**Background**

A start-up is opening a parcel service inside offices and university buildings. It needs a small, self-driving delivery rover that staff can load by hand and share a corridor with. The first units go straight to users, so site staff will do the repairs.

**Goals**

- Carry one covered parcel, up to 240 x 190 x 100 mm and 3 kg. It must stay put in a hard stop and lift out by hand.
- Set off in any direction without turning first, and turn on the spot within a 0.8 m circle.
- Reach 0.8 m/s straight ahead, laden, on a level floor, and climb ramps of 1 in 12.
- Detect walls and people's legs all round.
- Halt within 0.3 m after one press of a stop control. Releasing that control must not restart the rover.
- Run for 1.1 hours on a charge, at an average draw of 40 W.
- Hold a half-open cover where it is left, so that it cannot fall on a hand.

**Constraints**

- Volume: two rovers a year.
- Size when closed: at most 620 x 620 mm in plan and 400 mm high, to park under a bench.
- Mass: at most 9 kg empty, so that one person can carry it upstairs.
- Supply: 11.1 V. Charging is from the sites' 15 to 24 V adapters, which have a 5.5 x 2.1 mm barrel plug.
- Environment: dry, indoors, on smooth floors.
- Service: every board and the battery must be reachable with hand tools.
- Maker: a small prototype workshop that works mostly in sheet. It makes no moulds or forming tools, and two people assemble each rover by hand.

**Design reasoning**

**What the rover has to bear**

My first mass estimate is 6.5 kg, but adding up the pieces gives nearer 8.1 kg. I use the heavier figure. With a 3 kg parcel the weight is 11.1 × 9.81 = 109 N.

The frame has no suspension, so on an uneven floor two opposite wheels may carry everything, about 54 N each. A 1 in 12 ramp needs 109 / 12 = 9.1 N of push. Stopping from 1 m/s in 0.2 m is 2.5 m/s² on average, so the parcel pushes forward with 7.5 N, and harder at first, when shorted motors brake most.

**Moving sideways without turning**

1. *Four omni wheels on diagonal axles.* Two driven wheels with castors are simpler, but must turn before going sideways. Mecanum wheels on parallel axles would work, but they come left- and right-handed, so a site needs two kinds of spare. They would also need faster gearing: the chosen motor turns 150 × 11.1 / 12 = 139 rpm, which on a 100 mm wheel is 0.73 m/s at the rim. Diagonal axles multiply that by 1.41 along the body, giving 1.03 m/s unloaded. The wheels' middles lie 330 mm from the centre.

2. *Bought 36 mm gearmotors, 71:1.* Ahead, the four wheels give 4 × cos 45° = 2.83 times one wheel's rim force. The ramp therefore needs 9.1 × 0.05 / 2.83 = 0.16 N m per motor, against 0.65 N m running torque.

3. *The wheel hangs on the gearbox shaft.* An outboard bearing would need a second bracket at each corner. The lever is 60 mm to the gearbox face plus 8 mm to the middle of its bearing pair, so 54 N gives 3.7 N m. In the 6 mm shaft that is 32 × 3,700 / (π × 6³) = 174 MPa, which hardened steel bears at rest. But the stress reverses at every turn, and the flat and the pin's hole raise it. Fatigue life isn't shown: it must be worked out from the supplier's steel before release, and if it falls short, the outboard bearing must come back. With about 10 mm between bearing centres, the front bearing takes just under 400 N, against a static rating of about 950 N.

4. *Bent 3 mm aluminium brackets and stainless hubs.* The bracket hangs the shaft 25 mm below the base. A 2.5 mm spring pin carries the hub's torque and keeps the wheel on. Two set screws take up the play. A folded 2 mm aluminium guard covers each wheel, which would otherwise stand bare up to 61 mm outside the base, in reach of a shoe. The guard is open below and towards the base, and clears the rollers by 5 mm and the floor by 15 mm. At the foot of a 1 in 12 ramp it reaches 54 mm ahead of the wheel's middle, where the ramp has risen 54 / 12 = 4.5 mm. Whether a bump can bend it onto the wheel is to be tested.

**A stiff box without moulds**

5. *Laser-cut plywood, tabbed and glued.* An 8 mm ply sheet and a 2 mm aluminium sheet both weigh about 5.4 kg/m². With moduli of 7 and 70 GPa, 7 × 8³ against 70 × 2³ makes the ply about six times stiffer. Outer panels are 8 mm; decks and gussets are 6 mm. Windows in the floor save about 0.16 kg.

6. *Body and chassis are separate.* The floor is glued to the base, and the body stands on its dry tabs with 0.6 mm play. Four 45 mm spacers under the cargo floor hold the body down. Gluing everything together would save screws but bury the electronics.

**Getting the parcel in past the scanner**

7. *The scanner sits on a fixed roof, over the rover's centre.* Its beam is 330 mm above the floor, over the stop buttons at 296 mm. A top hatch would have to carry the scanner and its lead, so loading is from the front.

8. *Lid and front wall lift as one hood.* Two gussets join them. The hood weighs about 0.4 kg with its centre some 130 mm from the pins, so it needs at most 0.4 × 9.81 × 0.13 = 0.5 N m to stay up. Two 0.5 N m torque hinges give 1.0 N m. Cords stop it at 110°, and an 8 N magnet keeps it shut. The lid's top end is bevelled level with the roof, so that it does not close on a finger as it lifts.

9. *A portal with a sill.* The opening is 200 x 106 mm for a 190 x 100 mm parcel. The parcel slides over the front deck and drops 10 mm behind the sill, so it cannot push the hood open in a stop. Notches in the jambs leave 25 mm beside a centred parcel for fingers to lift it back out.

**Stopping, power and wiring**

10. *Stopping by shorted motors.* Either stop button drops a latched relay. This cuts the motor rail and releases relays that short each motor. Only a separate reset button picks the latch up again, and the controller then waits for new commands. The reset button and one stop button face up from a printed PETG pod on the left wall. From the right, that stop button would be a reach of 281 mm across the body, so a second one, wired in series with it, has its own pod on the right wall.

11. *An 11.1 V, 5 Ah pack.* 55.5 Wh with 80% used, over 40 W, is 1.1 hours. The pack lies under the front deck, ahead of centre, because the parcel rides behind it.

12. *Boards under the decks.* The bay under the cargo floor is 45 mm high. Motor leads run under the base and rise through rubber grommets whose 14 mm bore passes their plugs. The scanner's lead drops through the roof to a USB adapter. The right stop button's leads cross under the roof, above the parcel. Stop and encoder leads have different connectors, so they cannot be swapped.

**Bought parts**

Gearmotors, omni wheels, scanner, computer, converter, charger, USB adapter, battery, switch, fuse holders, buttons, charging socket, stop plug and socket, hinges, catch and strike plate, cords, straps, cable clips, grommets, board standoffs, inserts and fasteners.

**Making two a year**

- Plywood panels: laser-cut. Slots for glued tabs are 0.2 mm wider than the tabs. The lid also goes to the router for its bevel and blind insert holes.
- Pane and frame: laser-cut acrylic.
- Brackets and switch plate: laser-cut 5052 aluminium with one bend each.
- Wheel guards: laser-cut 2 mm 5052 aluminium with five bends each.
- Hubs: turned from 12 mm hexagon 303 stainless bar.
- Spacers: 10 mm 6061 bar, cut and tapped M4.
- Corner angles: sawn from 6061 angle section.
- Stop pods: printed in PETG, standing on their tops.
- Controller and driver boards: our own, on FR4.

**Assembly and service**

1. Bolt the brackets, motors, hubs and wheels to the base, then the guards over the wheels.
2. Glue on the floor. Fit boards, switch plate, catch and battery, and wire them in the open.
3. Screw down the front deck.
4. Build the body aside with its hood, roof and scanner.
5. Lower the body, screw it on from below and tie the cords.
6. Join the stop and scanner plugs, then screw on the rear wall, which carries no wires.

For service, remove the rear wall, draw those two plugs, undo the eight screws under the base and lift the body with both decks. To change a wheel, take off its guard, which two screws hold.

**Check against the brief**

- Parcel: weight met by the cargo floor, since 3 kg at mid-span puts (29.4 × 244 / 4) / (246 × 6² / 6) = 1.2 MPa in it, and plywood bears some 20 MPa. The wheel shafts' fatigue life under that load is still to be shown. Size met. The hold is 246 mm long and 244 mm wide for a 240 x 190 mm parcel. The sill holds it in a stop straight ahead. In a sideways stop only friction and the deck's low screw heads, 9 mm away, hold it: to be tested. Lifting out is also to be tested, because a parcel that has slid against those heads leaves only 16 mm for the fingers on that side. If either test fails, the cargo floor needs low side guides that keep the parcel centred.
- Any direction: met. The turning circle is about 0.72 m over the guards.
- Speed: met by calculation. It is 1.03 m/s unloaded, and at 0.8 m/s each motor, which stalls at 2.45 N m, still has 2.45 × (1 - 0.8 / 1.03) = 0.55 N m to overcome drag. Diagonal travel is slower, 0.73 m/s.
- Ramp: met, 0.16 of 0.65 N m straight up. Climbing diagonally, on two driven wheels, takes 9.1 × 0.05 / 2 = 0.23 N m.
- Detection: met for walls and legs at 330 mm height. Low boxes, overhanging tabletops and stairs going down are missed. That stays open: the rover needs bumpers and downward sensors, or the buyer's word, not yet given, that its routes are free of them.
- Halt within 0.3 m: estimated at 0.2 m on the level, to be tested. Missed on a ramp, where the rover creeps on.
- No restart on release: met by the separate reset.
- Run time: 1.1 hours with no reserve, to be tested at the 40 W average, which has to include the brakes' coils.
- Half-open cover: met, 1.0 against 0.5 N m.
- Size: met, 574 x 574 x 338 mm over the guards.
- Mass: about 8.1 kg as modelled. The brakes still have to be weighed, and may add 0.9 kg at most.
- Supply and charging: met, through the 5.5 x 2.1 mm barrel socket and a charger module for 15 to 24 V.
- Dry use: met. The vents are open and nothing is sealed.
- Hand-tool service: met. With the body off, screwdriver and hex keys reach every board and the battery.
- Volume and tooling: met. No piece needs a mould or forming tool of its own.

Weak spots, of which I accept only the fuses:

- There is no parking brake. Laden on a 1 in 12 ramp, the rover is estimated to creep at 2 cm/s. Each gearmotor needs a spring-applied brake that grips when the motor rail is cut and holds more than 0.5 N m at the wheel, because on an uneven ramp one wheel may have to hold 9 kg and the parcel alone: 12 × 9.81 / 12 × 0.05 = 0.49 N m. The coils' draw has to be worked out, since the run time has no reserve, and halts and the parcel's hold must be tested with the brakes fitted, on the level and on a ramp, because they stop the rover harder.
- The motors' self-resetting fuses hold 1.5 A in a warm bay, barely above the roughly 1.4 A of running torque. They can stay, because even a diagonal climb takes less than half that torque.
- The stop buttons are low, so a standing person must stoop to a moving rover. Both stay low, because a higher pod would stand in the scanner's beam. The buyer has still to be asked whether this will do; if not, a wireless stop must be added.

The model that follows doesn't have the brakes yet. They must be in it before a rover is released to a site.

design.py (build123d, millimetres) builds the pieces and their assembly, and ends with product, the parts list, where each made piece names the folder of its shop programs. Its other words: bodies: what moves as one, the first standing still; joins: how the copies of a body hold; joints: a tree, each at 0 in the pose drawn; holds_by: the pair that keeps a setting, or hand, or load; stops: copies that meet at the end of a range; couples: gears, screws, belts and cables; rolls: how it runs on the floor; cables: drawn only; order: each copy with the way it comes from, and how far; show: about six seconds of the product at work; along: threaded on before the wire is fixed; slings: cloth or cord fast to two bodies; in_place: wound, tied or threaded where it sits; carries: the load of its use; yearly: how many are made in a year; spec: the ratings, loads, sizes and flows of such a product; drives: what moves each axis; tools: tool points with their payload; unit: two parts of one bought reducer or screw. Part 1 of 3:

FILE: design.py
"""Plywood parcel rover: four omni wheels on diagonal axles, a lidar on the roof, and a hood that lifts.

The body is for dry use, and lifts off the chassis for service. x points forward, y to the left, z up."""

import math

from build123d import *


def sin(degrees):
    return math.sin(math.radians(degrees))


def cos(degrees):
    return math.cos(math.radians(degrees))


def tan(degrees):
    return math.tan(math.radians(degrees))


def polar(radius, angle):
    return radius * cos(angle), radius * sin(angle)


def corners(x_pitch, y_pitch, centre=(0, 0)):
    return [(centre[0] + i * x_pitch / 2, centre[1] + k * y_pitch / 2) for i in (-1, 1) for k in (-1, 1)]


def both_sides(points):
    return [(x, side * y) for x, y in points for side in SIDES]


def at(place, x=0, y=0, z=0):
    return (place * Pos(x, y, z)).position


def pointing(place, x=0, y=0, z=1):
    return [round(v, 6) for v in at(place, x, y, z) - place.position]


def level(point, z):
    return Vector(point.X, point.Y, z)


def rounded(way, radii):
    """The ends of each straight of a way whose corners are rounded, each with its direction."""
    way = [Vector(p) for p in way]
    runs = [(b - a).normalized() for a, b in zip(way, way[1:])]
    ends = [(way[0], runs[0])]
    for corner, before, after, radius in zip(way[1:], runs, runs[1:], radii):
        lead = radius * tan(before.get_angle(after) / 2)
        ends += [(corner - before * lead, before), (corner + after * lead, after)]
    return [*ends, (way[-1], runs[-1])]


SIDES = (-1, 1)  # right, left
ON_FLOOR = (Align.CENTER, Align.CENTER, Align.MIN)
HANGING = (Align.CENTER, Align.CENTER, Align.MAX)

# Sheets and holes
PLY = 8  # set to the sheet in hand, and the slots follow
THIN_PLY = 6
PLAY = 0.2  # of a tab in its slot
LIFT_PLAY = 0.6  # of the dry tabs by which the body stands on the floor
CLEAR = {2.5: 2.9, 3: 3.4, 4: 4.5}  # clearance hole by screw
PILOT = {2.2: 1.7, 2.9: 2.1}  # pilot hole by self-cutting screw
TAP_DRILL = {3: 2.5, 4: 3.3}
TAP_RUN = 3  # drilled beyond the thread
SINK_M3 = 6.8  # countersink for ISO 10642 M3
WASHER = {2.5: (2.7, 6, 0.5), 3: (3.2, 7, 0.5), 4: (4.3, 9, 0.8)}  # ISO 7089: bore, outside, thickness

# Base
BASE = 432
BASE_CHAMFER = 42
BASE_Z = 75
BASE_TOP = BASE_Z + PLY
FLOOR_TOP = BASE_TOP + PLY

# Body
BODY_L, BODY_W, BODY_H = 400, 260, 200
FRONT, REAR = BODY_L / 2, -BODY_L / 2
INNER_W = BODY_W - 2 * PLY
INNER_H = BODY_H - 2 * PLY
ROOF_TOP = BASE_TOP + BODY_H
ROOF_FRONT = 64
SLOPE = 37
NOSE_H = BODY_H - (FRONT - ROOF_FRONT) * tan(SLOPE)
TAB, TAB_X = 56, (-136, -14, 128)  # the floor has all three, the roof the first two
BULKHEAD_X = 58
BULKHEAD_BACK, BULKHEAD_FACE = BULKHEAD_X - PLY / 2, BULKHEAD_X + PLY / 2
SIDE_TAB = 60  # the bulkhead's, halfway up the side wall
TOP_TAB, TOP_TAB_Y, TOP_TAB_H = 42, 42, 3  # the hinges' knuckles lie over them, in the roof's notches
TENON, JAMB_Y, REAR_TENON_Y = 24, 100, 70  # of the bulkhead's feet and the cargo floor
VENT_X, VENT_L, VENT_H = 131, 82, (44, 84)  # heights above the base
WINDOW = [(90, 118), (119, 118), (119, 125), (90, 147)]
GRIP_AT, GRIP = 146, (32, 26)  # a notch for two fingers under the lid's left edge, measured from the ridge
PORTAL_W, PORTAL_H, PORTAL_R = 200, 106, 10  # for a parcel of 240 x 190 x 100
JAMB_NOTCH, JAMB_NOTCH_R, JAMB_EDGE_R = (20, 54), 15, 2  # for two fingers on each side of the parcel, which lift it over the sill
ARCH = (164, 40)  # over the cables between the two bays
REAR_VENT, REAR_VENT_Y, REAR_VENT_Z = 30, 97, (106, 124)

# Corner angles of the rear wall
ANGLE_LEG, ANGLE_T, ANGLE_W = 25, 4, 16
ANGLE_SIDE_HOLE, ANGLE_REAR_HOLE = 8, 16
ANGLE_Z = (154, 208)

# Cargo floor and front deck
SPACER_D, SPACER_H, SPACER_THREAD, POST_EDGE = 10, 45, 12, 0.3
SILL = 10  # the parcel slides over the front deck and drops behind this step, which keeps it off the hood
CARGO_Z = FLOOR_TOP + SPACER_H
CARGO_TOP = CARGO_Z + THIN_PLY
FRONT_DECK_Z, SILL_TOP = CARGO_Z + SILL, CARGO_TOP + SILL
DECK_GAP = 1
CARGO_FIXINGS = both_sides([(-172, 108), (40, 108)])
DECK_FIXINGS = both_sides([(82, 108), (184, 108)])
CABLE_NOTCH, GUSSET_NOTCH = (13, 14), (14, 10)

# Hood
HINGE_LEAF, HINGE_REACH, HINGE_R, HINGE_PIN = 1.5, 22, 3, 3  # swaged leaves
HINGE_W, HINGE_KNUCKLE, HINGE_HOLE, HINGE_PITCH = 40, 20, 16, 26
HINGE_X = BULKHEAD_FACE + HINGE_LEAF
HINGE_Z = ROOF_TOP - (HINGE_LEAF - (ROOF_FRONT - HINGE_X) * sin(SLOPE)) / cos(SLOPE)
HINGE_ALONG = (HINGE_X - ROOF_FRONT) * cos(SLOPE) + (ROOF_TOP - HINGE_Z) * sin(SLOPE)  # down the slope from the ridge
LID_START, LID_END = 2.5, 180  # from the ridge; the seam is too narrow for a finger at every angle
LID_BEVEL = PLY / tan(SLOPE)  # level with the roof
KNUCKLE_NOTCH = 1.5
LID_OPEN = 110  # the cords stop the hood here
INSERT_D, INSERT_L, INSERT_PILOT, INSERT_HOLE = 5.5, 5, 4.5, 5.5  # M3 screw-in inserts in the lid's underside
# Lid and front wall lift as one hood
FRONT_GAP, FRONT_FOOT, FRONT_H = 0.5, 1, 90
FRONT_X, FRONT_Z = FRONT + FRONT_GAP, BASE_TOP + FRONT_FOOT
KNEE_Z = ROOF_TOP - (FRONT_X - ROOF_FRONT) * tan(SLOPE)  # where the inner faces of lid and front wall meet
KNEE_ALONG = (FRONT_X - ROOF_FRONT) / cos(SLOPE)
GUSSET_Y, GUSSET_TAB, GUSSET_LID_TAB, GUSSET_FRONT_TAB = 88, 12, 11, 21  # tabs measured from the knee
GUSSET_LID_LEG, GUSSET_FRONT_LEG, GUSSET_TOE = 50, 33, 10
GUSSET_TIP = Vector(polar(GUSSET_LID_LEG, 180 - SLOPE))
GUSSET_EDGE = (GUSSET_TIP + Vector(polar(GUSSET_TOE, 270 - SLOPE)), Vector(-GUSSET_TOE, -GUSSET_FRONT_LEG))  # the free one
GUSSET_OUT = (GUSSET_EDGE[0] - GUSSET_EDGE[1]).normalized().rotate(Axis.Z, 90)
CORD_D, CORD_BEND, CORD_KNOT, CORD_LOOP_R = 3, 9, 8, 5.8
CORD_EYE_D, CORD_LAND, CORD_HOLE, CORD_AT, CORD_FOLDS = 6, 6, 4.5, (166, 108), (122, 95)
CORD_LOOP = (GUSSET_EDGE[0] + GUSSET_EDGE[1]) / 2 - GUSSET_OUT * CORD_LAND / 2
PANE_AT, PANE_R, PANE_T, PANE_FRAME = 78, 19, 2, (44, 46)
PANE_LAP = 3  # over the sight hole
CATCH, CATCH_EAR, CATCH_PITCH, CATCH_SLOT = (12, 28, 13), 2, 38, 6  # its slots set it against the strike
STRIKE = (30, 12, 1.5)
CATCH_X = FRONT_X - STRIKE[2] - 0.1 - CATCH[0] / 2
STRIKE_Z = FLOOR_TOP + 7

# Omni wheel, a catalogue part
WHEEL_D, WHEEL_W = 100, 30
ROLLERS = 9  # in each of two rows
ROLLER_D, ROLLER_L, ROW = 17, 18, 8.2  # ROW: from the wheel's middle to a row's axles
ROLLER_R = (WHEEL_D - ROLLER_D) / 2
AXLE_D, AXLE_L, AXLE_SEAT = 3, 26, 3.1
POCKET_W = ROLLER_L + 1.7
POCKET_R = ROLLER_D / 2 + 0.8
RIM_R = 48.5
PLATE_T = WHEEL_W / 2 - ROW
PLATE_BORE, PLATE_RECESS = 14.5, (16, 29, 0.8)
BOLT_R, BOLT_SINK = 23, 5
HEAD_ANGLES, NUT_ANGLES, SPARE_ANGLES = (105, 225, 345), (75, 195, 315), (15, 45, 135, 165, 255, 285)
PLATE_FLIP = 30  # the inner plate is the outer one turned over about this radius
SOCKET_FLOOR, SOCKET_PLAY = 2.5, 0.3  # of the core's hexagon socket; its floor lies beyond the wheel's middle

# Wheel drive; distances run along the diagonal from the rover's centre
DRIVES = {"front right": -45, "front left": 45, "rear left": 135, "rear right": 225}
WHEEL_TURN = (0, 160, 0, 200)
AXLE_Z = WHEEL_D / 2
MOTOR_FACE, WHEEL_MIDDLE = 270, 330
GEARBOX_D, GEARBOX_L = 36, 40
RATIO = 71
BEARINGS_L, CARRIER_L = 16, 4  # two 626 bearings, then the last planet carrier
CAN_D, CAN_L, ENCODER_L = 33, 30, 12
SHAFT_D, SHAFT_L, SHAFT_FLAT, FLAT_L = 6, 30, 2.5, 20  # 36 mm gearmotor: D shaft, 5.5 over the flat
BOSS_D, BOSS_L, BOSS_HOLE = 20, 2, 20.3
FACE_HOLES, FACE_THREAD = [polar(14, 45 + 90 * k) for k in range(4)], 5  # 36 mm gearmotor: four M3 on a 28 circle
BRACKET_T, BRACKET_W, BRACKET_L, BRACKET_BEND, BRACKET_CORNER, BRACKET_TAIL = 3, 42, 46, 3, 15, 3
BRACKET_DROP = BASE_Z - AXLE_Z
BRACKET_FACE = Plane((0, 0, -BRACKET_DROP), x_dir=(0, 0, 1), z_dir=(1, 0, 0))  # on the shaft, as the bracket is drawn
BRACKET_HOLES = corners(22, 30, (-27, 0))
HUB_START = 10.5  # from the gearbox's face
HUB_L = WHEEL_MIDDLE + SOCKET_FLOOR - MOTOR_FACE - HUB_START
HUB_D, HUB_ROUND, HUB_HEX, HUB_CHAMFER = 11, 24, 12, 0.5
HUB_BORE_L = SHAFT_L - HUB_START  # the hub stops on the shaft's end
HUB_SET_SCREWS, HUB_THREAD = (4, 10), 12
PIN_D, PIN_L, PIN_AT = 2.5, 10, 15.5  # through hub and shaft: it carries the torque and keeps the wheel on
GUARD_T, GUARD_BEND, GUARD_CORNER, GUARD_GAP, GUARD_FLOOR = 2, 2, 5, 5, 15  # GUARD_GAP: to the rollers; GUARD_FLOOR: its lower edge, clear of a ramp's foot
GUARD_FACE, GUARD_SIDE = ROW + ROLLER_D / 2 + GUARD_GAP + GUARD_T, WHEEL_D / 2 + GUARD_GAP + GUARD_T  # from the wheel's middle
GUARD_TOP = WHEEL_D + GUARD_GAP + GUARD_T - BASE_TOP  # above the base
GUARD_BACK, GUARD_STEP, GUARD_FOOT = 30, 56, (28, 66)  # the first two run from the wheel's middle towards the base
GUARD_HOLES = both_sides([(-72, 26)])  # beside the motor bracket

# Lidar, a bought RPLIDAR A1; heights are above the roof
HEAD_D, HEAD_TOP, HEAD_TURN = 70, 55, -8
POSTS = both_sides([(28, 28), (-42, 20)])  # RPLIDAR A1 pattern, M2.5
POST_D, LOW_POST, HIGH_POST, POST_THREAD = 5, 10, 17, 8.5
PCB = 1.6
DECK_Z, DECK_T = LOW_POST + PCB + HIGH_POST, 2.4
DECK_TOP = DECK_Z + DECK_T
TAIL_X, TAIL_R, EAR_R = -47, 14.5, 4
BOWL_D, BOWL_Z, BOWL_WALL, BOWL_FOOT = 66, 19, 3, (48, 3.5)
JOURNAL_D, JOURNAL_TOP = 25, 26
DRUM_Z, DRUM_TOP, CAP_WALL = DECK_TOP + 1, 38, 1.8
BEAM_Z, LENS_X, LASER_X, LENS_WINDOW, LASER_WINDOW = 47.5, 12, -17, (15, 10), 7
BELT_D, BELT_Z, DRUM_BELT_R, PULLEY_BELT_R = 2, 35, 34, 10
PULLEY_D, PULLEY_W, PULLEY_HUB_D, PULLEY_L = 21.5, 4.4, 8, 8.4
SPINDLE_D, SPINDLE_L, SPINDLE_SHAFT = 24.4, 12.3, 2
LIDAR_BOARD = [(32, -32), (32, 32), (-8, 32), (-46, 24), (-46, -24), (-8, -32)]
LIDAR_PLUGS, LIDAR_SOCKET = {"link": (-6, 0), "motor": (-26, 17)}, (8, 18, 5)
ROOF_HOLE = (-34, 0)

# Stop pods, high on both side walls: their buttons face up, inside the base's outline and under the lidar's beam
POD, POD_X, POD_TOP = (68, 42, 62), -146, ROOF_TOP - PLY
POD_WALL, POD_ROOF, POD_CORNER, POD_RIB, POD_PILOT = 2, 3, 6, (8, 10), 2.5
POD_FIXINGS = corners(POD[0] - POD_RIB[0], 44, (0, -POD[2] / 2))  # along the wall and down from the pod's top
STOP_X, RESET_X, POD_LEADS_Z = -12, 20, POD_TOP - 49

# Electrics under the cargo floor and the front deck
STANDOFF = 5
BOARD_Z = FLOOR_TOP + STANDOFF
BOARD_TOP = BOARD_Z + PCB
CONTROLLER, CONTROLLER_AT = (116, 88), (-50, 0)
CONTROLLER_HOLES = corners(108, 80)
CONTROLLER_PLUGS = {"battery": (-47, -8), "stop": (-52, 19), "converter": (52, 24), "usb": (56, 0),
                    **{f"{name} {side}": (x, y * k) for side, k in zip(("right", "left"), SIDES)
                       for name, x, y in (("rail", -35, 37), ("rear encoder", -17, 38), ("signals", 10, 38), ("front encoder", 37, 38))}}
DRIVER, DRIVER_AT = (112, 56), both_sides([(-50, 84)])
DRIVER_HOLES = corners(104, 48)
DRIVER_PLUGS = {"rail": (0, 21), "signals": (0, -22), "motor 1": (-51, 0), "motor 2": (51, 0)}
XT30, XT60 = 5, 7.2  # pin pitches
XT60_AXIS, XT60_MATED = 4.2, 36  # the lying plug's height over the board, and its length from the pins to the end of its sleeves
STOP_SOCKET, STOP_SOCKET_AT = (25, 12, 10), (-161, 90)  # JST SM, four poles, just inside the rear wall
COMPUTER, COMPUTER_AT = (56, 85), (157, -48)
COMPUTER_HOLES = corners(49, 58, (0, -10))  # Raspberry Pi pattern
CONVERTER, CONVERTER_AT = (36, 54), (160, 70)
CONVERTER_HOLES = corners(29, 47)
ADAPTER, ADAPTER_AT = (36, 24), (-148, 60)
ADAPTER_HOLES = [(0, -8.5), (0, 8.5)]
CHARGER, CHARGER_AT = (44, 24), (-160, -76)
CHARGER_HOLES, CHARGER_TERMINAL = [(-9, -8.5), (9, 8.5)], 17
BATTERY, BATTERY_X = (46, 138, 25), 98
FLOOR_WINDOWS = [(CONTROLLER_AT, (90, 84)), *((place, (86, 52)) for place in DRIVER_AT),  # each a centre and a size; they save weight
                 ((-139, -7), (50, 98)), ((36, 0), (44, 132)), ((157, 8), (52, 56))]
CHOCK = (40, 14)  # glued down against the pack in hand
STRAP_W, STRAP_T, STRAP_Y = 20, 1.5, 40
GROMMET_HOLE, GROMMET_BORE, GROMMET_D, GROMMET_LIP = 18, 14, 22, 1.5  # XT30 and JST plugs pass through
GROMMETS = both_sides([(18, 84), (-118, 84)])
CLIP_BORE, CLIP_RISE, FRONT_CLIP_X, REAR_CLIP_Y = 9, 11, 75, 106
SWITCH_W, SWITCH_H, SWITCH_FOOT, SWITCH_T, SWITCH_BEND, SWITCH_CORNER = 110, 42, 24, 2, 2, 3  # the plate stands on the floor, behind a notch in the rear wall
SWITCH_X, SWITCH_Z, SWITCH_NOTCH = REAR + PLY + 0.5, 115, (92, 38)
SWITCH_FOOT_HOLES = both_sides([(16, 49)])
CHARGE_Y, CHARGE_FUSE_Y, FUSE_Y, MAIN_Y = -37, -19, 2, 29
STOP_THREAD, BUSH_THREAD, JACK_THREAD = 22, 12, 8  # 22 mm panel button; M12 bushes; M8 barrel socket
PANEL_PLAY = 0.3
SWITCH_HOLES = [(CHARGE_Y, JACK_THREAD + PANEL_PLAY), *((y, BUSH_THREAD + PANEL_PLAY) for y in (CHARGE_FUSE_Y, FUSE_Y, MAIN_Y))]

# Where things are fixed
BRACKET_BOLTS = [tuple(Vector(MOTOR_FACE + x, y).rotate(Axis.Z, a))[:2] for a in DRIVES.values() for x, y in BRACKET_HOLES]
GUARD_BOLTS = [tuple(Vector(WHEEL_MIDDLE + x, y).rotate(Axis.Z, a))[:2] for a in DRIVES.values() for x, y in GUARD_HOLES]
SPACERS = CARGO_FIXINGS + DECK_FIXINGS
LARGE_FIXINGS = [(cx + x, cy + y) for (cx, cy), holes in ((CONTROLLER_AT, CONTROLLER_HOLES), *((at, DRIVER_HOLES) for at in DRIVER_AT), (CONVERTER_AT, CONVERTER_HOLES)) for x, y in holes]
SMALL_FIXINGS = [(cx + x, cy + y) for (cx, cy), holes in ((COMPUTER_AT, COMPUTER_HOLES), (ADAPTER_AT, ADAPTER_HOLES), (CHARGER_AT, CHARGER_HOLES)) for x, y in holes]
CATCH_FIXINGS = both_sides([(CATCH_X, CATCH_PITCH / 2)])
SWITCH_FIXINGS = [(SWITCH_X + x, y) for x, y in SWITCH_FOOT_HOLES]
STRAP_SLOTS = corners(BATTERY[0] + PLY, 2 * STRAP_Y, (BATTERY_X, 0))
HINGE_HOLES_Y = [side * TOP_TAB_Y + k * HINGE_PITCH / 2 for side in SIDES for k in SIDES]
LID_INSERTS = [(HINGE_ALONG + HINGE_HOLE, y) for y in HINGE_HOLES_Y]


# ---------------------------------------------------------------- panels, each flat on z = 0

def make_base():
    with BuildPart() as base:
        with BuildSketch() as plan:
            Rectangle(BASE, BASE)
            chamfer(plan.vertices(), BASE_CHAMFER)
            with Locations(*SPACERS):
                Circle(CLEAR[4] / 2, mode=Mode.SUBTRACT)
            with Locations(*GROMMETS):
                Circle(GROMMET_HOLE / 2, mode=Mode.SUBTRACT)
            with Locations(*STRAP_SLOTS):
                Rectangle(PLY, STRAP_W + 2, mode=Mode.SUBTRACT)
        extrude(amount=PLY)
        with Locations(*[(x, y, PLY) for x, y in BRACKET_BOLTS]):
            CounterSinkHole(CLEAR[3] / 2, SINK_M3 / 2, counter_sink_angle=90)
        with Locations(*GUARD_BOLTS):
            Hole(CLEAR[3] / 2)
    return base.part


def make_floor():
    with BuildPart() as floor:
        with BuildSketch():
            Rectangle(BODY_L, INNER_W - LIFT_PLAY)
            with Locations(*[(x, 0) for x in TAB_X]):
                Rectangle(TAB + PLAY - LIFT_PLAY, BODY_W)
            with Locations(*both_sides([(BULKHEAD_X, JAMB_Y)])):
                Rectangle(PLY + LIFT_PLAY, TENON + LIFT_PLAY, mode=Mode.SUBTRACT)
            with Locations(*STRAP_SLOTS):
                Rectangle(PLY, STRAP_W + 2, mode=Mode.SUBTRACT)
            with Locations(*GROMMETS):
                Circle(GROMMET_D / 2 + 1, mode=Mode.SUBTRACT)
            for centre, size in FLOOR_WINDOWS:
                with Locations(centre):
                    RectangleRounded(*size, PLY, mode=Mode.SUBTRACT)
        extrude(amount=PLY)
        with Locations(*SPACERS):
            Hole(CLEAR[4] / 2)
        with Locations(*LARGE_FIXINGS, *CATCH_FIXINGS, *SWITCH_FIXINGS):
            Hole(PILOT[2.9] / 2)
        with Locations(*SMALL_FIXINGS):
            Hole(PILOT[2.2] / 2)
    return floor.part


def make_side_wall():
    with BuildPart() as wall:
        with BuildSketch():
            Polygon((REAR, 0), (FRONT, 0), (FRONT, NOSE_H), (ROOF_FRONT, BODY_H), (REAR, BODY_H), align=None)
            with Locations(*[(x, 0) for x in TAB_X], *[(x, BODY_H) for x in TAB_X[:2]]):
                Rectangle(TAB + PLAY, 2 * PLY, mode=Mode.SUBTRACT)
            with Locations((BULKHEAD_X, BODY_H / 2)):
                Rectangle(PLY + PLAY, SIDE_TAB + PLAY, mode=Mode.SUBTRACT)
            with Locations(*[(VENT_X, h) for h in VENT_H]):
                Rectangle(VENT_L, PLY, mode=Mode.SUBTRACT)
            Polygon(*WINDOW, align=None, mode=Mode.SUBTRACT)
            with Locations((POD_X, POD_LEADS_Z - BASE_TOP)):
                Circle(GROMMET_HOLE / 2, mode=Mode.SUBTRACT)
        extrude(amount=PLY)
        with Locations(*[(REAR + PLY + ANGLE_SIDE_HOLE, z - BASE_TOP) for z in ANGLE_Z]):
            Hole(CLEAR[3] / 2)
        with Locations((POD_X, POD_TOP - BASE_TOP)), Locations(*POD_FIXINGS):
            Hole(CLEAR[3] / 2)
    return wall.part


def make_left_wall():
    """A side wall with the finger notch."""
    side_wall = make_side_wall()
    with BuildPart() as wall:
        add(side_wall)
        with BuildSketch():
            with Locations(Pos(ROOF_FRONT, BODY_H) * Rot(0, 0, -SLOPE) * Pos(GRIP_AT, 0)):
                RectangleRounded(*GRIP, PLY)
        extrude(amount=PLY, mode=Mode.SUBTRACT)
    return wall.part


def make_roof():
    with BuildPart() as roof:
        with BuildSketch():
            with Locations(((REAR + ROOF_FRONT) / 2, 0)):
                Rectangle(ROOF_FRONT - REAR, INNER_W)
            with Locations(*[(x, 0) for x in TAB_X[:2]]):
                Rectangle(TAB, BODY_W)
            with Locations(*both_sides([(ROOF_FRONT, TOP_TAB_Y)])):
                Rectangle(2 * (ROOF_FRONT - BULKHEAD_BACK), TOP_TAB + PLAY, mode=Mode.SUBTRACT)
            with Locations(ROOF_HOLE):
                Circle(GROMMET_HOLE / 2, mode=Mode.SUBTRACT)
        extrude(amount=PLY)
        with Locations(*POSTS):
            Hole(CLEAR[2.5] / 2)
    return roof.part


def make_bulkhead():
    """A portal frame under the roof's edge, which carries the hinges; its sill holds the parcel back, and its jambs are notched for the fingers."""
    standing = (Align.CENTER, Align.MIN)
    with BuildSketch() as portal:
        with Locations((0, SILL_TOP - FLOOR_TOP)):
            Rectangle(PORTAL_W, PORTAL_H, align=standing)
        fillet(portal.vertices().group_by(Axis.Y)[-1], PORTAL_R)
        with Locations((0, INNER_H / 2)):
            RectangleRounded(PORTAL_W + 2 * JAMB_NOTCH[0], JAMB_NOTCH[1], JAMB_NOTCH_R)
        fillet(portal.vertices().sort_by_distance((0, INNER_H / 2, 0))[:4], JAMB_EDGE_R)
    with BuildPart() as bulkhead:
        with BuildSketch():
            with Locations((0, INNER_H / 2)):
                Rectangle(INNER_W, INNER_H)
                Rectangle(BODY_W, SIDE_TAB)
            with Locations(*[(side * TOP_TAB_Y, INNER_H) for side in SIDES]):
                Rectangle(TOP_TAB, 2 * TOP_TAB_H)
            with Locations(*[(side * JAMB_Y, 0) for side in SIDES]):
                Rectangle(TENON, 2 * (PLY - LIFT_PLAY))
            with Locations(*[(side * JAMB_Y, SPACER_H + THIN_PLY / 2) for side in SIDES]):
                Rectangle(TENON + PLAY, THIN_PLY + PLAY, mode=Mode.SUBTRACT)
            RectangleRounded(ARCH[0], 2 * ARCH[1], 5, mode=Mode.SUBTRACT)
            add(portal.sketch, mode=Mode.SUBTRACT)
        extrude(amount=PLY)
        with Locations(*[(y, HINGE_Z - HINGE_HOLE - FLOOR_TOP) for y in HINGE_HOLES_Y]):
            Hole(CLEAR[3] / 2)
    return bulkhead.part


def make_rear_wall():
    with BuildPart() as wall:
        with BuildSketch():
            with Locations((0, INNER_H / 2)):
                Rectangle(INNER_W - PLAY, INNER_H - PLAY)
            RectangleRounded(SWITCH_NOTCH[0], 2 * SWITCH_NOTCH[1], 4, mode=Mode.SUBTRACT)
            with Locations(*[(side * REAR_TENON_Y, SPACER_H + THIN_PLY / 2) for side in SIDES]):
                Rectangle(TENON + PLAY, THIN_PLY + PLAY, mode=Mode.SUBTRACT)
            with Locations(*[(side * REAR_VENT_Y, z - FLOOR_TOP) for side in SIDES for z in REAR_VENT_Z]):
                SlotOverall(REAR_VENT, PLY, mode=Mode.SUBTRACT)
        extrude(amount=PLY)
        with Locations(*[(side * (INNER_W / 2 - ANGLE_REAR_HOLE), z - FLOOR_TOP) for side in SIDES for z in ANGLE_Z]):
            Hole(CLEAR[3] / 2)
    return wall.part


def make_lid_blank():
    """The lid as the laser leaves it; x runs down the slope from the ridge."""
    with BuildPart() as blank:
        with BuildSketch():
            with Locations(((LID_START + LID_END) / 2, 0)):
                Rectangle(LID_END - LID_START, BODY_W)
            with Locations(*both_sides([(LID_START, TOP_TAB_Y)])):
                Rectangle(2 * KNUCKLE_NOTCH, TOP_TAB, mode=Mode.SUBTRACT)
            with Locations(*both_sides([(KNEE_ALONG - GUSSET_LID_TAB, GUSSET_Y)])):
                Rectangle(GUSSET_TAB + PLAY, THIN_PLY + PLAY, mode=Mode.SUBTRACT)
            with Locations((PANE_AT, 0)):
                RegularPolygon(PANE_R - PANE_LAP, 6, mode=Mode.SUBTRACT)
        extrude(amount=PLY)
    return blank.part


def make_lid():
    """Its top end is bevelled level with the roof, so that nothing closes on a finger as it lifts."""
    blank = make_lid_blank()
    with BuildPart() as lid:
        add(blank)
        with BuildSketch(Plane.XZ):
            Polygon((0, 0), (LID_BEVEL, PLY), (0, PLY), align=None)
        extrude(amount=BODY_W, both=True, mode=Mode.SUBTRACT)
        with Locations(*LID_INSERTS):
            Cylinder(INSERT_PILOT / 2, INSERT_HOLE, align=ON_FLOOR, mode=Mode.SUBTRACT)
    return lid.part


def make_front_wall():
    with BuildPart() as wall:
        with BuildSketch():
            with Locations((0, FRONT_H / 2)):
                Rectangle(BODY_W, FRONT_H)
            with Locations(*[(side * GUSSET_Y, KNEE_Z - GUSSET_FRONT_TAB - FRONT_Z) for side in SIDES]):
                Rectangle(THIN_PLY + PLAY, GUSSET_TAB + PLAY, mode=Mode.SUBTRACT)
        extrude(amount=PLY)
    return wall.part


def make_gusset():
    """Joins lid and front wall into one hood; its origin is the knee between them."""
    up_the_lid = Rot(0, 0, -SLOPE)
    with BuildPart() as gusset:
        with BuildSketch():
            Polygon((0, 0), GUSSET_TIP, *GUSSET_EDGE, (0, -GUSSET_FRONT_LEG), align=None)
            with Locations((0, -GUSSET_FRONT_TAB)):
                Rectangle(2 * PLY, GUSSET_TAB)
            with Locations(up_the_lid * Pos(-GUSSET_LID_TAB, PLY / 2 - 1)):
                Rectangle(GUSSET_TAB, PLY + 2)
            with Locations(CORD_LOOP - GUSSET_OUT * (CORD_LAND + CORD_EYE_D) / 2):
                Circle(CORD_EYE_D / 2, mode=Mode.SUBTRACT)
        extrude(amount=THIN_PLY)
    return gusset.part


def make_pane_frame():
    with BuildPart() as frame:
        with BuildSketch():
            RectangleRounded(*PANE_FRAME, 1)
            RegularPolygon(PANE_R + PLAY, 6, mode=Mode.SUBTRACT)
        extrude(amount=PANE_T)
    return frame.part


def make_pane():
    """Covers the sight hole in the lid."""
    with BuildPart() as pane:
        with BuildSketch():
            RegularPolygon(PANE_R, 6)
        extrude(amount=PANE_T)
    return pane.part


def make_cargo_floor():
    """Glued between the side walls, with tenons in bulkhead and rear wall: its four spacers hold the body down."""
    back = REAR + PLY
    with BuildPart() as floor:
        with BuildSketch():
            with Locations(((back + BULKHEAD_BACK) / 2, 0)):
                Rectangle(BULKHEAD_BACK - back, INNER_W)
            with Locations(*both_sides([(BULKHEAD_BACK, JAMB_Y), (back, REAR_TENON_Y)])):
                Rectangle(2 * PLY, TENON)
            with Locations((back, INNER_W / 2)):
                Rectangle(2 * CABLE_NOTCH[0], 2 * CABLE_NOTCH[1], mode=Mode.SUBTRACT)
        extrude(amount=THIN_PLY)
        with Locations(*CARGO_FIXINGS):
            Hole(CLEAR[4] / 2)
    return floor.part


def make_front_deck():
    back, front = BULKHEAD_FACE + DECK_GAP, FRONT - 2 * DECK_GAP
    with BuildPart() as deck:
        with BuildSketch():
            with Locations(((back + front) / 2, 0)):
                RectangleRounded(front - back, INNER_W - 2 * DECK_GAP, 2)
            with Locations(*both_sides([(front, GUSSET_Y)])):
                Rectangle(2 * GUSSET_NOTCH[0], GUSSET_NOTCH[1], mode=Mode.SUBTRACT)
        extrude(amount=THIN_PLY)
        with Locations(*DECK_FIXINGS):
            Hole(CLEAR[4] / 2)
        with Locations(*both_sides([CORD_AT])):
            Hole(CORD_HOLE / 2)
    return deck.part


def make_battery_chock():
    with BuildPart() as chock:
        with BuildSketch():
            RectangleRounded(*CHOCK, 2)
        extrude(amount=PLY)
    return chock.part


# ---------------------------------------------------------------- bent and turned metal

def angle_section(first_leg, second_leg, thickness, bend):
    """An angle with its outer corner at the origin and its legs along +x and +y."""
    with BuildSketch() as section:
        Polygon((0, 0), (first_leg, 0), (first_leg, thickness), (thickness, thickness), (thickness, second_leg), (0, second_leg), align=None)
        fillet(section.vertices().sort_by_distance((thickness, thickness, 0))[0], bend)
        fillet(section.vertices().sort_by_distance((0, 0, 0))[0], bend + thickness)
    return section.sketch


def make_corner_angle():
    with BuildPart() as angle:
        with BuildSketch():
            Rectangle(ANGLE_LEG, ANGLE_T, align=Align.MIN)
            Rectangle(ANGLE_T, ANGLE_LEG, align=Align.MIN)
        extrude(amount=ANGLE_W / 2, both=True)
        with Locations(Plane.XZ.location * Pos(ANGLE_SIDE_HOLE, 0), Plane.YZ.location * Pos(ANGLE_REAR_HOLE, 0)):
            Hole(3 / 2, ANGLE_T)  # M3
    return angle.part


def make_switch_plate():
    """x = 0 is its outer face, z = 0 the floor."""
    section = angle_section(SWITCH_FOOT, SWITCH_H, SWITCH_T, SWITCH_BEND)
    with BuildPart() as plate:
        extrude(Plane.XZ * section, SWITCH_W / 2, both=True)
        fillet(plate.edges().filter_by(Axis.X).group_by(Axis.Z)[-1] + plate.edges().filter_by(Axis.Z).group_by(Axis.X)[-1], SWITCH_CORNER)
        with Locations(*SWITCH_FOOT_HOLES):
            Hole(CLEAR[3] / 2, SWITCH_T)
        with BuildSketch(Plane.YZ):
            for y, d in SWITCH_HOLES:
                with Locations((y, SWITCH_Z - FLOOR_TOP)):
                    Circle(d / 2)
        extrude(amount=SWITCH_T, mode=Mode.SUBTRACT)
    return plate.part


def make_motor_bracket():
    """x = 0 is the gearbox's face, y = 0 its centre, z = 0 the base's underside."""
    section = angle_section(BRACKET_L + BRACKET_T, BRACKET_DROP + BRACKET_W / 2, BRACKET_T, BRACKET_BEND)
    with BuildPart() as bracket:
        extrude(Plane((BRACKET_T, 0, 0), x_dir=(-1, 0, 0), z_dir=(0, -1, 0)) * section, BRACKET_W / 2, both=True)
        fillet(bracket.edges().filter_by(Axis.X).group_by(Axis.Z)[0], BRACKET_CORNER)
        fillet(bracket.edges().filter_by(Axis.Z).group_by(Axis.X)[0], BRACKET_TAIL)
        with Locations(*BRACKET_HOLES):
            Hole(CLEAR[3] / 2, 2 * BRACKET_T)
        with BuildSketch(BRACKET_FACE):
            with Locations(*FACE_HOLES):
                Circle(CLEAR[3] / 2)
            Circle(BOSS_HOLE / 2)
        extrude(amount=BRACKET_T, mode=Mode.SUBTRACT)
    return bracket.part


def make_wheel_guard():
    """A folded cover, open below and towards the base; x = 0 is the wheel's middle, z = 0 the base's top."""
    slit = GUARD_T + GUARD_BEND + 1  # each flange ends short of the next one's bend
    skirt, length = GUARD_TOP + BASE_TOP - GUARD_FLOOR, GUARD_FACE + GUARD_BACK - slit
    foot, width = GUARD_FOOT
    bends = [  # outer corner, the section's x and z, its two legs, and half the bend's length
        ((GUARD_FACE, 0, GUARD_TOP), (-1, 0, 0), (0, -1, 0), GUARD_FACE + GUARD_BACK, skirt, GUARD_SIDE - slit),
        *[((length / 2 - GUARD_BACK, side * GUARD_SIDE, GUARD_TOP), (0, -side, 0), (side, 0, 0), 2 * slit, skirt, length / 2) for side in SIDES],
        ((-GUARD_STEP - GUARD_T, 0, GUARD_TOP), (1, 0, 0), (0, 1, 0), GUARD_STEP, GUARD_TOP - slit, width / 2),
        ((-GUARD_STEP, 0, 0), (-1, 0, 0), (0, 1, 0), foot, GUARD_TOP - slit, width / 2),
    ]
    sections = [(Plane(corner, x_dir=x_dir, z_dir=z_dir) * angle_section(first, second, GUARD_T, GUARD_BEND), half)
                for corner, x_dir, z_dir, first, second, half in bends]
    with BuildPart() as guard:
        for section, half in sections:
            extrude(section, half, both=True)
        fillet([edge for edge in guard.edges().group_by(Axis.Z)[0] if edge.length < 2 * GUARD_T], GUARD_CORNER)
        with Locations(*GUARD_HOLES):
            Hole(CLEAR[3] / 2, GUARD_T)
    return guard.part


def make_hub():
    """From hexagon bar: a reamed bore, two set screws and a cross pin for the D shaft, a hexagon and an M4 thread for the wheel."""
    r, corner, c = HUB_D / 2, HUB_HEX / 2 / cos(30), HUB_CHAMFER
    with BuildPart() as hub:
        with BuildSketch():
            RegularPolygon(corner, 6)
        extrude(amount=HUB_L)
        with BuildSketch(Plane.XZ):
            Polygon((0, 0), (r - c, 0), (r, c), (r, HUB_ROUND), (r + 2, HUB_ROUND + 2), (r + 2, HUB_L - 2), (r, HUB_L), (0, HUB_L), align=None)
        revolve(axis=Axis.Z, mode=Mode.INTERSECT)
        with Locations(Rot(180, 0, 0)):
            CounterSinkHole(SHAFT_D / 2, SHAFT_D / 2 + c, HUB_BORE_L, 90)
            Hole(SHAFT_D / 2 - 0.1, HUB_BORE_L + 0.5)
        with Locations((0, 0, HUB_L)):
            Hole(4 / 2, HUB_THREAD)  # M4
            Hole(TAP_DRILL[4] / 2, HUB_THREAD + TAP_RUN)
        with Locations(*[Pos(0, 0, z) * Rot(0, 90, 0) for z in HUB_SET_SCREWS]):
            Cylinder(3 / 2, HUB_D, align=ON_FLOOR, mode=Mode.SUBTRACT)  # M3
        with Locations(Pos(0, 0, PIN_AT) * Rot(90, 0, 0)):
            Hole(PIN_D / 2)
    return hub.part


def spacer(length):
    """A chamfered round post, tapped M4 from each end."""
    with BuildPart() as part:
        Cylinder(SPACER_D / 2, length, align=ON_FLOOR)
        chamfer(part.edges().filter_by(GeomType.CIRCLE), POST_EDGE)
        with Locations(Pos(0, 0, length), Rot(180, 0, 0)):
            Hole(4 / 2, SPACER_THREAD)
            Hole(TAP_DRILL[4] / 2, SPACER_THREAD + TAP_RUN)
    return part.part


def make_deck_spacer():
    return spacer(SPACER_H)


def make_front_spacer():
    return spacer(SPACER_H + SILL)


# ---------------------------------------------------------------- printed

def stop_pod(buttons):
    """A hood that is open below; y = 0 lies on the wall, z = 0 is its top. buttons: the place and thread of each."""
    length, depth, height = POD
    with BuildPart() as pod:
        Box(*POD, align=(Align.CENTER, Align.MIN, Align.MAX))
        fillet(pod.edges().filter_by(Axis.Z).group_by(Axis.Y)[-1], POD_CORNER)
        with BuildSketch(Plane.XY.offset(-POD_ROOF)):
            RectangleRounded(length - 2 * POD_WALL, 2 * (depth - POD_WALL), POD_CORNER - POD_WALL)
        extrude(amount=-height, mode=Mode.SUBTRACT)
        with GridLocations(length - POD_RIB[0], 0, 2, 1):
            Box(*POD_RIB, height, align=(Align.CENTER, Align.MIN, Align.MAX))
        with Locations(*[(x, 0, z) for x, z in POD_FIXINGS]):
            Cylinder(POD_PILOT / 2, 2 * POD_RIB[1], rotation=(90, 0, 0), mode=Mode.SUBTRACT)
        for x, bush in buttons:
            with Locations((x, depth / 2, 0)):
                Hole((bush + 2 * PANEL_PLAY) / 2, POD_ROOF)
    return pod.part


def make_stop_pod():
    return stop_pod([(STOP_X, STOP_THREAD), (RESET_X, BUSH_THREAD)])


def make_right_pod():
    return stop_pod([(STOP_X, STOP_THREAD)])


# ---------------------------------------------------------------- the bought omni wheel; z is its axis

def roller_places(turn=0, height=0):
    """One row: each place has its z along a roller's axle and its x pointing out of the wheel."""
    return [Rot(0, 0, turn + 360 / ROLLERS * k) * Pos(ROLLER_R, 0, height) * Rot(90, 0, 0) for k in range(ROLLERS)]


def bolt_circle(angles, z=0):
    return [Pos(*polar(BOLT_R, a), z) for a in angles]


def make_wheel_core():
    """The middle layer, with the axles of both rows and the socket for the hub."""
    pockets = roller_places(0, ROW) + roller_places(180 / ROLLERS, -ROW)
    with BuildPart() as core:
        Cylinder(RIM_R, 2 * ROW)
        with Locations(*pockets):
            Cylinder(POCKET_R, POCKET_W, mode=Mode.SUBTRACT)
            Box(ROLLER_D, 2 * POCKET_R, POCKET_W, align=(Align.MIN, Align.CENTER, Align.CENTER), mode=Mode.SUBTRACT)
            Cylinder(AXLE_D / 2, AXLE_L)
        with Locations(*bolt_circle(HEAD_ANGLES + NUT_ANGLES)):
            Hole(CLEAR[3] / 2)
        with Locations(*bolt_circle(SPARE_ANGLES), (0, 0)):
            Hole(CLEAR[4] / 2)
        with BuildSketch(Plane.XY.offset(-ROW)):
            RegularPolygon((HUB_HEX + SOCKET_PLAY) / 2, 6, major_radius=False)
        extrude(amount=ROW + SOCKET_FLOOR, mode=Mode.SUBTRACT)
        with Locations((0, 0, -ROW)):
            Cone(PLATE_BORE / 2, HUB_HEX / 2, 1.25, align=ON_FLOOR, mode=Mode.SUBTRACT)
    return core.part


def make_wheel_plate():
    """Closes one row's axle seats; z = 0 is the plane of the axles."""
    inner, outer, depth = PLATE_RECESS
    with BuildPart() as plate:
        with BuildSketch(Plane.XZ) as section:
            Polygon((PLATE_BORE / 2, 0), (RIM_R, 0), (RIM_R, PLATE_T), (outer, PLATE_T), (outer - depth, PLATE_T - depth),
                    (inner + depth, PLATE_T - depth), (inner, PLATE_T), (PLATE_BORE / 2, PLATE_T), align=None)
            fillet(section.vertices().sort_by_distance((RIM_R, PLATE_T, 0))[0], 4)
        revolve(axis=Axis.Z)
        with Locations(*roller_places()):
            Box(2 * POCKET_R, 2 * POCKET_R, POCKET_W, mode=Mode.SUBTRACT)
            Cylinder(AXLE_SEAT / 2, AXLE_L + PLAY, mode=Mode.SUBTRACT)
        with BuildSketch(Plane.XY.offset(PLATE_T)):  # the fork of each arm
            with PolarLocations(ROLLER_R, ROLLERS, 180 / ROLLERS):
                Polygon((-2.5, 0), (RIM_R - ROLLER_R + 1, -4), (RIM_R - ROLLER_R + 1, 4), align=None)
        extrude(amount=-3, mode=Mode.SUBTRACT)
        with Locations(*bolt_circle(HEAD_ANGLES + NUT_ANGLES, PLATE_T)):
            CounterBoreHole(CLEAR[3] / 2, 7.4 / 2, depth + 0.5)
        with Locations(*bolt_circle(HEAD_ANGLES, PLATE_T)):
            Hole(6.6 / 2, BOLT_SINK)
        with BuildSketch(Plane.XY.offset(PLATE_T)):
            with Locations(*bolt_circle(NUT_ANGLES)):
                RegularPolygon((5.5 + SOCKET_PLAY) / 2, 6, major_radius=False)
        extrude(amount=-BOLT_SINK, mode=Mode.SUBTRACT)
        with Locations(*bolt_circle(SPARE_ANGLES, PLATE_T)):  # for a flanged hub
            CounterBoreHole(CLEAR[4] / 2, 8 / 2, BOLT_SINK)
    return plate.part


def make_roller():
    """A barrel whose crown is the wheel's own circle."""
    half = ROLLER_L / 2
    end = math.sqrt((WHEEL_D / 2) ** 2 - half ** 2) - ROLLER_R
    with BuildPart() as roller:
        with BuildSketch(Plane.XZ) as section:
            with BuildLine():
                Polyline((end, -half), (AXLE_SEAT / 2, -half), (AXLE_SEAT / 2, half), (end, half))
                ThreePointArc((end, half), (ROLLER_D / 2, 0), (end, -half))
            make_face()
            fillet(section.vertices().group_by(Axis.X)[-1], 0.8)
        revolve(axis=Axis.Z)
    return roller.part


# ---------------------------------------------------------------- the bought lidar, as it shows; z = 0 is the roof's top

def make_lidar_deck():
    """A plate on the posts, with a bowl under the head and a tail for the motor."""
    lean = math.degrees(math.acos((HEAD_D / 2 - TAIL_R) / TAIL_X))
    foot_r, foot_z, inside, bore = BOWL_FOOT[0] / 2, BOWL_Z - BOWL_FOOT[1], BOWL_D / 2 - BOWL_WALL, JOURNAL_D / 2 + 0.02
    with BuildPart() as deck:
        with BuildSketch(Plane.XY.offset(DECK_Z)):
            Circle(HEAD_D / 2)
            with Locations((TAIL_X, 0)):
                Circle(TAIL_R)
            tail = Vector(TAIL_X, 0)
            Polygon(polar(HEAD_D / 2, lean), tail + Vector(polar(TAIL_R, lean)), tail + Vector(polar(TAIL_R, -lean)), polar(HEAD_D / 2, -lean), align=None)
            for ear in POSTS:
                SlotCenterPoint(Vector(ear) * 0.88, ear, 2 * EAR_R)
            Circle(inside, mode=Mode.SUBTRACT)
        extrude(amount=DECK_T)
        with BuildSketch(Plane.XZ) as bowl:
            Polygon((0, foot_z), (foot_r, foot_z), (foot_r, BOWL_Z), (BOWL_D / 2, BOWL_Z), (BOWL_D / 2, DECK_Z), (inside, DECK_Z),
                    (inside, JOURNAL_TOP), (bore, JOURNAL_TOP), (bore, BOWL_Z), (0, BOWL_Z), align=None)
            fillet(bowl.vertices().sort_by_distance((BOWL_D / 2, BOWL_Z, 0))[0], BOWL_WALL)
        revolve(axis=Axis.Z)
        with Locations(*POSTS):
            Hole(CLEAR[2.5] / 2, HEAD_TOP)
        with Locations((TAIL_X, 0)):
            Hole(SPINDLE_SHAFT, HEAD_TOP)
    return deck.part


def make_lidar_drum():
    """The head's lower half, with the belt's groove."""
    with BuildPart() as drum:
        with BuildSketch(Plane.XZ):
            Polygon((0, BOWL_Z + 0.1), (JOURNAL_D / 2, BOWL_Z + 0.1), (JOURNAL_D / 2, DRUM_Z), (HEAD_D / 2, DRUM_Z), (HEAD_D / 2, DRUM_TOP), (0, DRUM_TOP), align=None)
            with Locations((DRUM_BELT_R + BELT_D / 2 + 0.1, BELT_Z)):
                SlotCenterToCenter(BELT_D, BELT_D + 0.2, mode=Mode.SUBTRACT)
        revolve(axis=Axis.Z)
    return drum.part


def make_lidar_cap():
    with BuildPart() as cap:
        with Locations((0, 0, DRUM_TOP)):
            Cylinder(HEAD_D / 2, HEAD_TOP - DRUM_TOP, align=ON_FLOOR)
            fillet(cap.edges().sort_by(Axis.Z)[-1], 1)
            Cylinder(HEAD_D / 2 - CAP_WALL, HEAD_TOP - DRUM_TOP - CAP_WALL, align=ON_FLOOR, mode=Mode.SUBTRACT)
        with BuildSketch(Plane.XZ):
            with Locations((LENS_X, BEAM_Z)):
                RectangleRounded(*LENS_WINDOW, 3)
            with Locations((LASER_X, BEAM_Z)):
                Circle(LASER_WINDOW / 2)
        extrude(amount=HEAD_D, mode=Mode.SUBTRACT)
    return cap.part


def make_ranging_module():
    """The optics behind the cap's windows: lens and laser."""
    with BuildPart() as module:
        with Locations((-2, -1, DRUM_TOP)):
            Box(38, 18, 15, align=ON_FLOOR)
        with Locations(Plane.XZ.location * Pos(LENS_X, BEAM_Z)):
            Cylinder(4.8, 27, align=ON_FLOOR)
        with Locations(Plane.XZ.location * Pos(LASER_X, BEAM_Z)):
            Cylinder(3, 22, align=ON_FLOOR)
    return module.part


def make_lidar_board():
    """With its larger parts on top and the lead's socket underneath."""
    with BuildPart() as board:
        with BuildSketch() as outline:
            Polygon(*LIDAR_BOARD, align=None)
            fillet(outline.vertices(), 3)
        extrude(amount=PCB)
        with Locations(*POSTS):
            Hole(CLEAR[2.5] / 2)
        with Locations((*LIDAR_PLUGS["motor"], PCB), (6, -26, PCB), (-18, -22, PCB), (26, -8, PCB), (26, 10, PCB)):
            Box(6, 6, 2.5, align=ON_FLOOR)
        with Locations(LIDAR_PLUGS["link"]):
            Box(*LIDAR_SOCKET, align=HANGING)
    return board.part


def lidar_post(length, tapped):
    """tapped: the end that has the M2.5 thread."""
    with BuildPart() as post:
        Cylinder(POST_D / 2, length, align=ON_FLOOR)
        chamfer(post.edges().filter_by(GeomType.CIRCLE), POST_EDGE)
        with Locations(tapped):
            Hole(2.5 / 2, POST_THREAD)
    return post.part


def make_low_post():
    return lidar_post(LOW_POST, Rot(180, 0, 0))


def make_high_post():
    return lidar_post(HIGH_POST, Pos(0, 0, HIGH_POST))


def make_spindle_motor():
    with BuildPart() as motor:
        Cylinder(SPINDLE_D / 2, SPINDLE_L, align=HANGING)
        fillet(motor.edges().filter_by(GeomType.CIRCLE), 0.6)
        Hole(SPINDLE_SHAFT / 2 + 0.02, SPINDLE_L - 1)
    return motor.part


def make_spindle_rotor():
    with BuildPart() as rotor:
        with Locations((0, 0, 1.1 - SPINDLE_L)):
            Cylinder(SPINDLE_SHAFT / 2, 23, align=ON_FLOOR)
    return rotor.part


def make_pulley():
    with BuildPart() as pulley:
        with BuildSketch(Plane.XZ):
            Polygon((SPINDLE_SHAFT / 2, 0), (PULLEY_D / 2, 0), (PULLEY_D / 2, PULLEY_W), (PULLEY_HUB_D / 2, PULLEY_W), (PULLEY_HUB_D / 2, PULLEY_L), (SPINDLE_SHAFT / 2, PULLEY_L), align=None)
            with Locations((PULLEY_BELT_R - BELT_D / 2, PULLEY_W / 2)):
                Rectangle(PULLEY_D, BELT_D, align=(Align.MIN, Align.CENTER), mode=Mode.SUBTRACT)
        revolve(axis=Axis.Z)
    return pulley.part


def make_belt():
    lean = math.degrees(math.acos((DRUM_BELT_R - PULLEY_BELT_R) / TAIL_X))
    tail = Vector(TAIL_X, 0)
    with BuildPart() as belt:
        with BuildLine() as path:
            drum = ThreePointArc(polar(DRUM_BELT_R, -lean), (DRUM_BELT_R, 0), polar(DRUM_BELT_R, lean))
            pulley = ThreePointArc(tail + Vector(polar(PULLEY_BELT_R, lean)), tail - Vector(PULLEY_BELT_R, 0), tail + Vector(polar(PULLEY_BELT_R, -lean)))
            Line(drum @ 1, pulley @ 0)
            Line(pulley @ 1, drum @ 0)
        with BuildSketch(Plane(drum @ 0, z_dir=drum % 0)):
            Circle(BELT_D / 2)
        sweep(path=path.wire())
    return belt.part


# ---------------------------------------------------------------- bare circuit boards

def bare_board(size, holes, hole=3.2):
    with BuildPart() as board:
        with BuildSketch():
            RectangleRounded(*size, 3)
        extrude(amount=PCB)
        with Locations(*holes):
            Hole(hole / 2)
    return board.part


def make_controller_board():
    return bare_board(CONTROLLER, CONTROLLER_HOLES)


def make_driver_board():
    return bare_board(DRIVER, DRIVER_HOLES)


# ---------------------------------------------------------------- other bought units

def make_gearbox():
    """z = 0 is the mounting face and z the output axis."""
    with BuildPart() as gearbox:
        Cylinder(GEARBOX_D / 2, GEARBOX_L, align=HANGING)
        chamfer(gearbox.edges().filter_by(GeomType.CIRCLE), 0.5)
        with Locations((0, 0, -BEARINGS_L)):
            Cylinder(GEARBOX_D / 2 - 3, GEARBOX_L - BEARINGS_L - 3, align=HANGING, mode=Mode.SUBTRACT)
        with Locations((0, 0, -GEARBOX_L)):
            Hole(7 / 2, 4)
        with Locations(*FACE_HOLES):
            Hole(3 / 2, FACE_THREAD)
        Cylinder(BOSS_D / 2, BOSS_L, align=ON_FLOOR)
        Hole(SHAFT_D / 2 + 0.02, BEARINGS_L)
    return gearbox.part


def make_output_shaft():
    """With the last planet carrier, whose wheels are not drawn."""
    with BuildPart() as shaft:
        with Locations((0, 0, -BEARINGS_L - 0.1)):
            Cylinder(SHAFT_D / 2 - 0.01, BEARINGS_L + 0.1 + SHAFT_L, align=ON_FLOOR)
            chamfer(shaft.edges().sort_by(Axis.Z)[-1], 0.4)
            Cylinder(GEARBOX_D / 2 - 5, CARRIER_L, align=HANGING)
        with Locations((SHAFT_FLAT, 0, SHAFT_L - FLAT_L)):
            Box(SHAFT_D, SHAFT_D, FLAT_L, align=(Align.MIN, Align.CENTER, Align.MIN), mode=Mode.SUBTRACT)
        with Locations(Pos(0, 0, HUB_START + PIN_AT) * Rot(90, 0, 0)):
            Hole(PIN_D / 2)
    return shaft.part


def make_motor_can():
    """Can and magnets, then the encoder's board and its two Hall sensors under a dust cap; z = 0 meets the gearbox."""
    with BuildPart() as can:
        Cylinder(CAN_D / 2, CAN_L + ENCODER_L, align=HANGING)
        fillet(can.edges().sort_by(Axis.Z)[0], 1.5)
        with Locations((0, 0, -CAN_L)):
            Cylinder(CAN_D / 2 + 0.6, 2)
        with Locations((0, 0, -2)):
            Cylinder(11.8, CAN_L - 5, align=HANGING, mode=Mode.SUBTRACT)
        with Locations((0, 0, -CAN_L - 2)):
            Cylinder(CAN_D / 2 - 1.5, ENCODER_L - 4, align=HANGING, mode=Mode.SUBTRACT)
            with PolarLocations(9.5, 2, angular_range=180):
                Box(2, 4, 5, align=HANGING)
        Hole(2.05 / 2, CAN_L + 3)
    return can.part


def make_motor_rotor():
    """Pinion, armature, commutator and the encoder's magnet disc."""
    with BuildPart() as rotor:
        with BuildSketch(Plane.XZ):
            Polygon((0, 19.5), (3.3, 19.5), (3.3, 0.1), (1, 0.1), (1, -2.1), (3, -2.1), (3, -5), (11.3, -5), (11.3, -21), (3, -21), (3, -CAN_L + 3.1),
                    (1, -CAN_L + 3.1), (1, -CAN_L - 3), (7.5, -CAN_L - 3), (7.5, -CAN_L - 7), (0, -CAN_L - 7), align=None)
        revolve(axis=Axis.Z)
    return rotor.part


def hinge_leaf(moving):
    """The pin lies along y; the leaf runs along +x with its back at z = HINGE_LEAF."""
    with BuildPart() as leaf:
        Box(HINGE_REACH, HINGE_W, HINGE_LEAF, align=(Align.MIN, Align.CENTER, Align.MIN))
        with Locations(Rot(90, 0, 0)):
            if moving:
                with Locations(*[(0, 0, side * (HINGE_W + HINGE_KNUCKLE) / 4) for side in SIDES]):
                    Box(2 * HINGE_R + 1, 2 * HINGE_R, (HINGE_W - HINGE_KNUCKLE) / 2, mode=Mode.SUBTRACT)
                Cylinder(HINGE_R, HINGE_KNUCKLE)
                Hole(HINGE_PIN / 2 + 0.02)
            else:
                Cylinder(HINGE_R, HINGE_W)
                Box(2 * HINGE_R + 1, 2 * HINGE_R, HINGE_KNUCKLE + PLAY, mode=Mode.SUBTRACT)
                Cylinder(HINGE_PIN / 2, HINGE_W)
        with Locations(*both_sides([(HINGE_HOLE, HINGE_PITCH / 2)])):
            Hole(CLEAR[3] / 2)
    return leaf.part


def make_fixed_leaf():
    return hinge_leaf(moving=False)


def make_moving_leaf():
    return hinge_leaf(moving=True)


def make_catch():
    with BuildPart() as catch:
        Box(*CATCH, align=ON_FLOOR)
        Box(CATCH[0], CATCH_PITCH + 10, CATCH_EAR, align=ON_FLOOR)
        with BuildSketch(), GridLocations(0, CATCH_PITCH, 1, 2):
            SlotOverall(CATCH_SLOT, 3.2)
        extrude(amount=CATCH_EAR, mode=Mode.SUBTRACT)
    return catch.part


def make_strike():
    with BuildPart() as strike:
        with BuildSketch():
            RectangleRounded(*STRIKE[:2], 2)
        extrude(amount=-STRIKE[2])
    return strike.part

def make_check_cord(side):
    """A loop through the gusset, the slack lying on the front deck, and a knot under it. It is taut with the hood wide open."""
    gusset = Pos(FRONT_X, side * GUSSET_Y, KNEE_Z) * ALONG
    loop, out = at(gusset, *CORD_LOOP), Vector(pointing(gusset, *GUSSET_OUT))
    start, lying = loop + out * CORD_LOOP_R, SILL_TOP + CORD_D / 2
    hole = Vector(CORD_AT[0], side * CORD_AT[1], lying)
    taut = (HINGE.position + (loop - HINGE.position).rotate(Axis.Y, -LID_OPEN) - hole).length - CORD_LOOP_R
    knot = level(hole, FRONT_DECK_Z - math.sqrt(CORD_KNOT ** 2 - CORD_HOLE ** 2) / 2)

    def laid(fold):
        first, second = (Vector(x, y, lying) for x, y in zip(CORD_FOLDS, (start.Y, hole.Y)))
        inward = Vector(0, side * fold)
        way = [start, start + out * ((lying - start.Z) / out.Z), first, first - inward, Vector(second.X, first.Y, lying) - inward, second, hole, knot]
        ends = rounded(way, 5 * [CORD_BEND] + [2 * CORD_D / 3])
        with BuildLine(mode=Mode.PRIVATE) as line:
            for k, ((a, direction), (b, _)) in enumerate(zip(ends, ends[1:])):
                if k % 2:
                    TangentArc(a, b, tangent=direction)
                else:
                    Line(a, b)
        return line.wire()

    path = laid((taut + (hole - knot).length - laid(GUSSET_Y / 2).length + GUSSET_Y) / 2)
    with BuildPart() as cord:
        with BuildSketch(Plane(start, z_dir=out)):
            Circle(CORD_D / 2)
        sweep(path=path)
        with Locations(Plane(loop, x_dir=(0, 1, 0), z_dir=out.cross(Vector(0, 1, 0)))):
            Torus(CORD_LOOP_R, CORD_D / 2)
        with Locations(start + out * 1.5, knot):
            Sphere(CORD_KNOT / 2)
    return cord.part


def ring(outside, bore, height):
    with BuildPart() as part:
        Cylinder(outside / 2, height, align=ON_FLOOR)
        Hole(bore / 2)
    return part.part


def make_standoff():
    return ring(6, 3.2, STANDOFF)


def module(size, holes, hole, blocks):
    """A bought board with its larger parts, each as x, y, length, width and height."""
    board = bare_board(size, holes, hole)
    with BuildPart() as part:
        add(board)
        for x, y, *block in blocks:
            with Locations((x, y, PCB)):
                Box(*block, align=ON_FLOOR)
    return part.part


def make_computer():
    """Two USB stacks, network socket, pin header, heat sink, memory and the small sockets."""
    return module(COMPUTER, COMPUTER_HOLES, 2.7, [(19, 36, 14, 17, 16), (1, 36, 14, 17, 16), (-17.7, 34, 16, 21, 13.5), (-24.5, -10, 5, 51, 8.5),
                                                  (-4.5, -13, 15, 15, 9), (-4.5, 3, 15, 10, 1), (25, -31, 7.5, 9, 3.2), (25, -16.5, 7.5, 7, 3), (25, -3, 7.5, 7, 3)])


def make_converter():
    """Two terminal blocks, the coil, the heat sink and the capacitors."""
    return module(CONVERTER, CONVERTER_HOLES, 3.2, [(0, 22, 11, 8, 10), (0, -22, 11, 8, 10), (-8, 0, 13, 13, 8), (9, 0, 12, 16, 12), (0, 13, 18, 8, 10), (0, -13, 18, 8, 10)])


def make_usb_adapter():
    return module(ADAPTER, ADAPTER_HOLES, 2.7, [(15, 0, 6, 8, 3), (-14, 0, 6, 12, 6), (2, 0, 5, 5, 1)])


def make_charger():
    """Two terminal blocks, the coil and a capacitor."""
    return module(CHARGER, CHARGER_HOLES, 2.7, [*((side * CHARGER_TERMINAL, 0, 8, 11, 10) for side in SIDES), (4, -3, 10, 10, 6), (-7, 4, 7, 7, 8)])
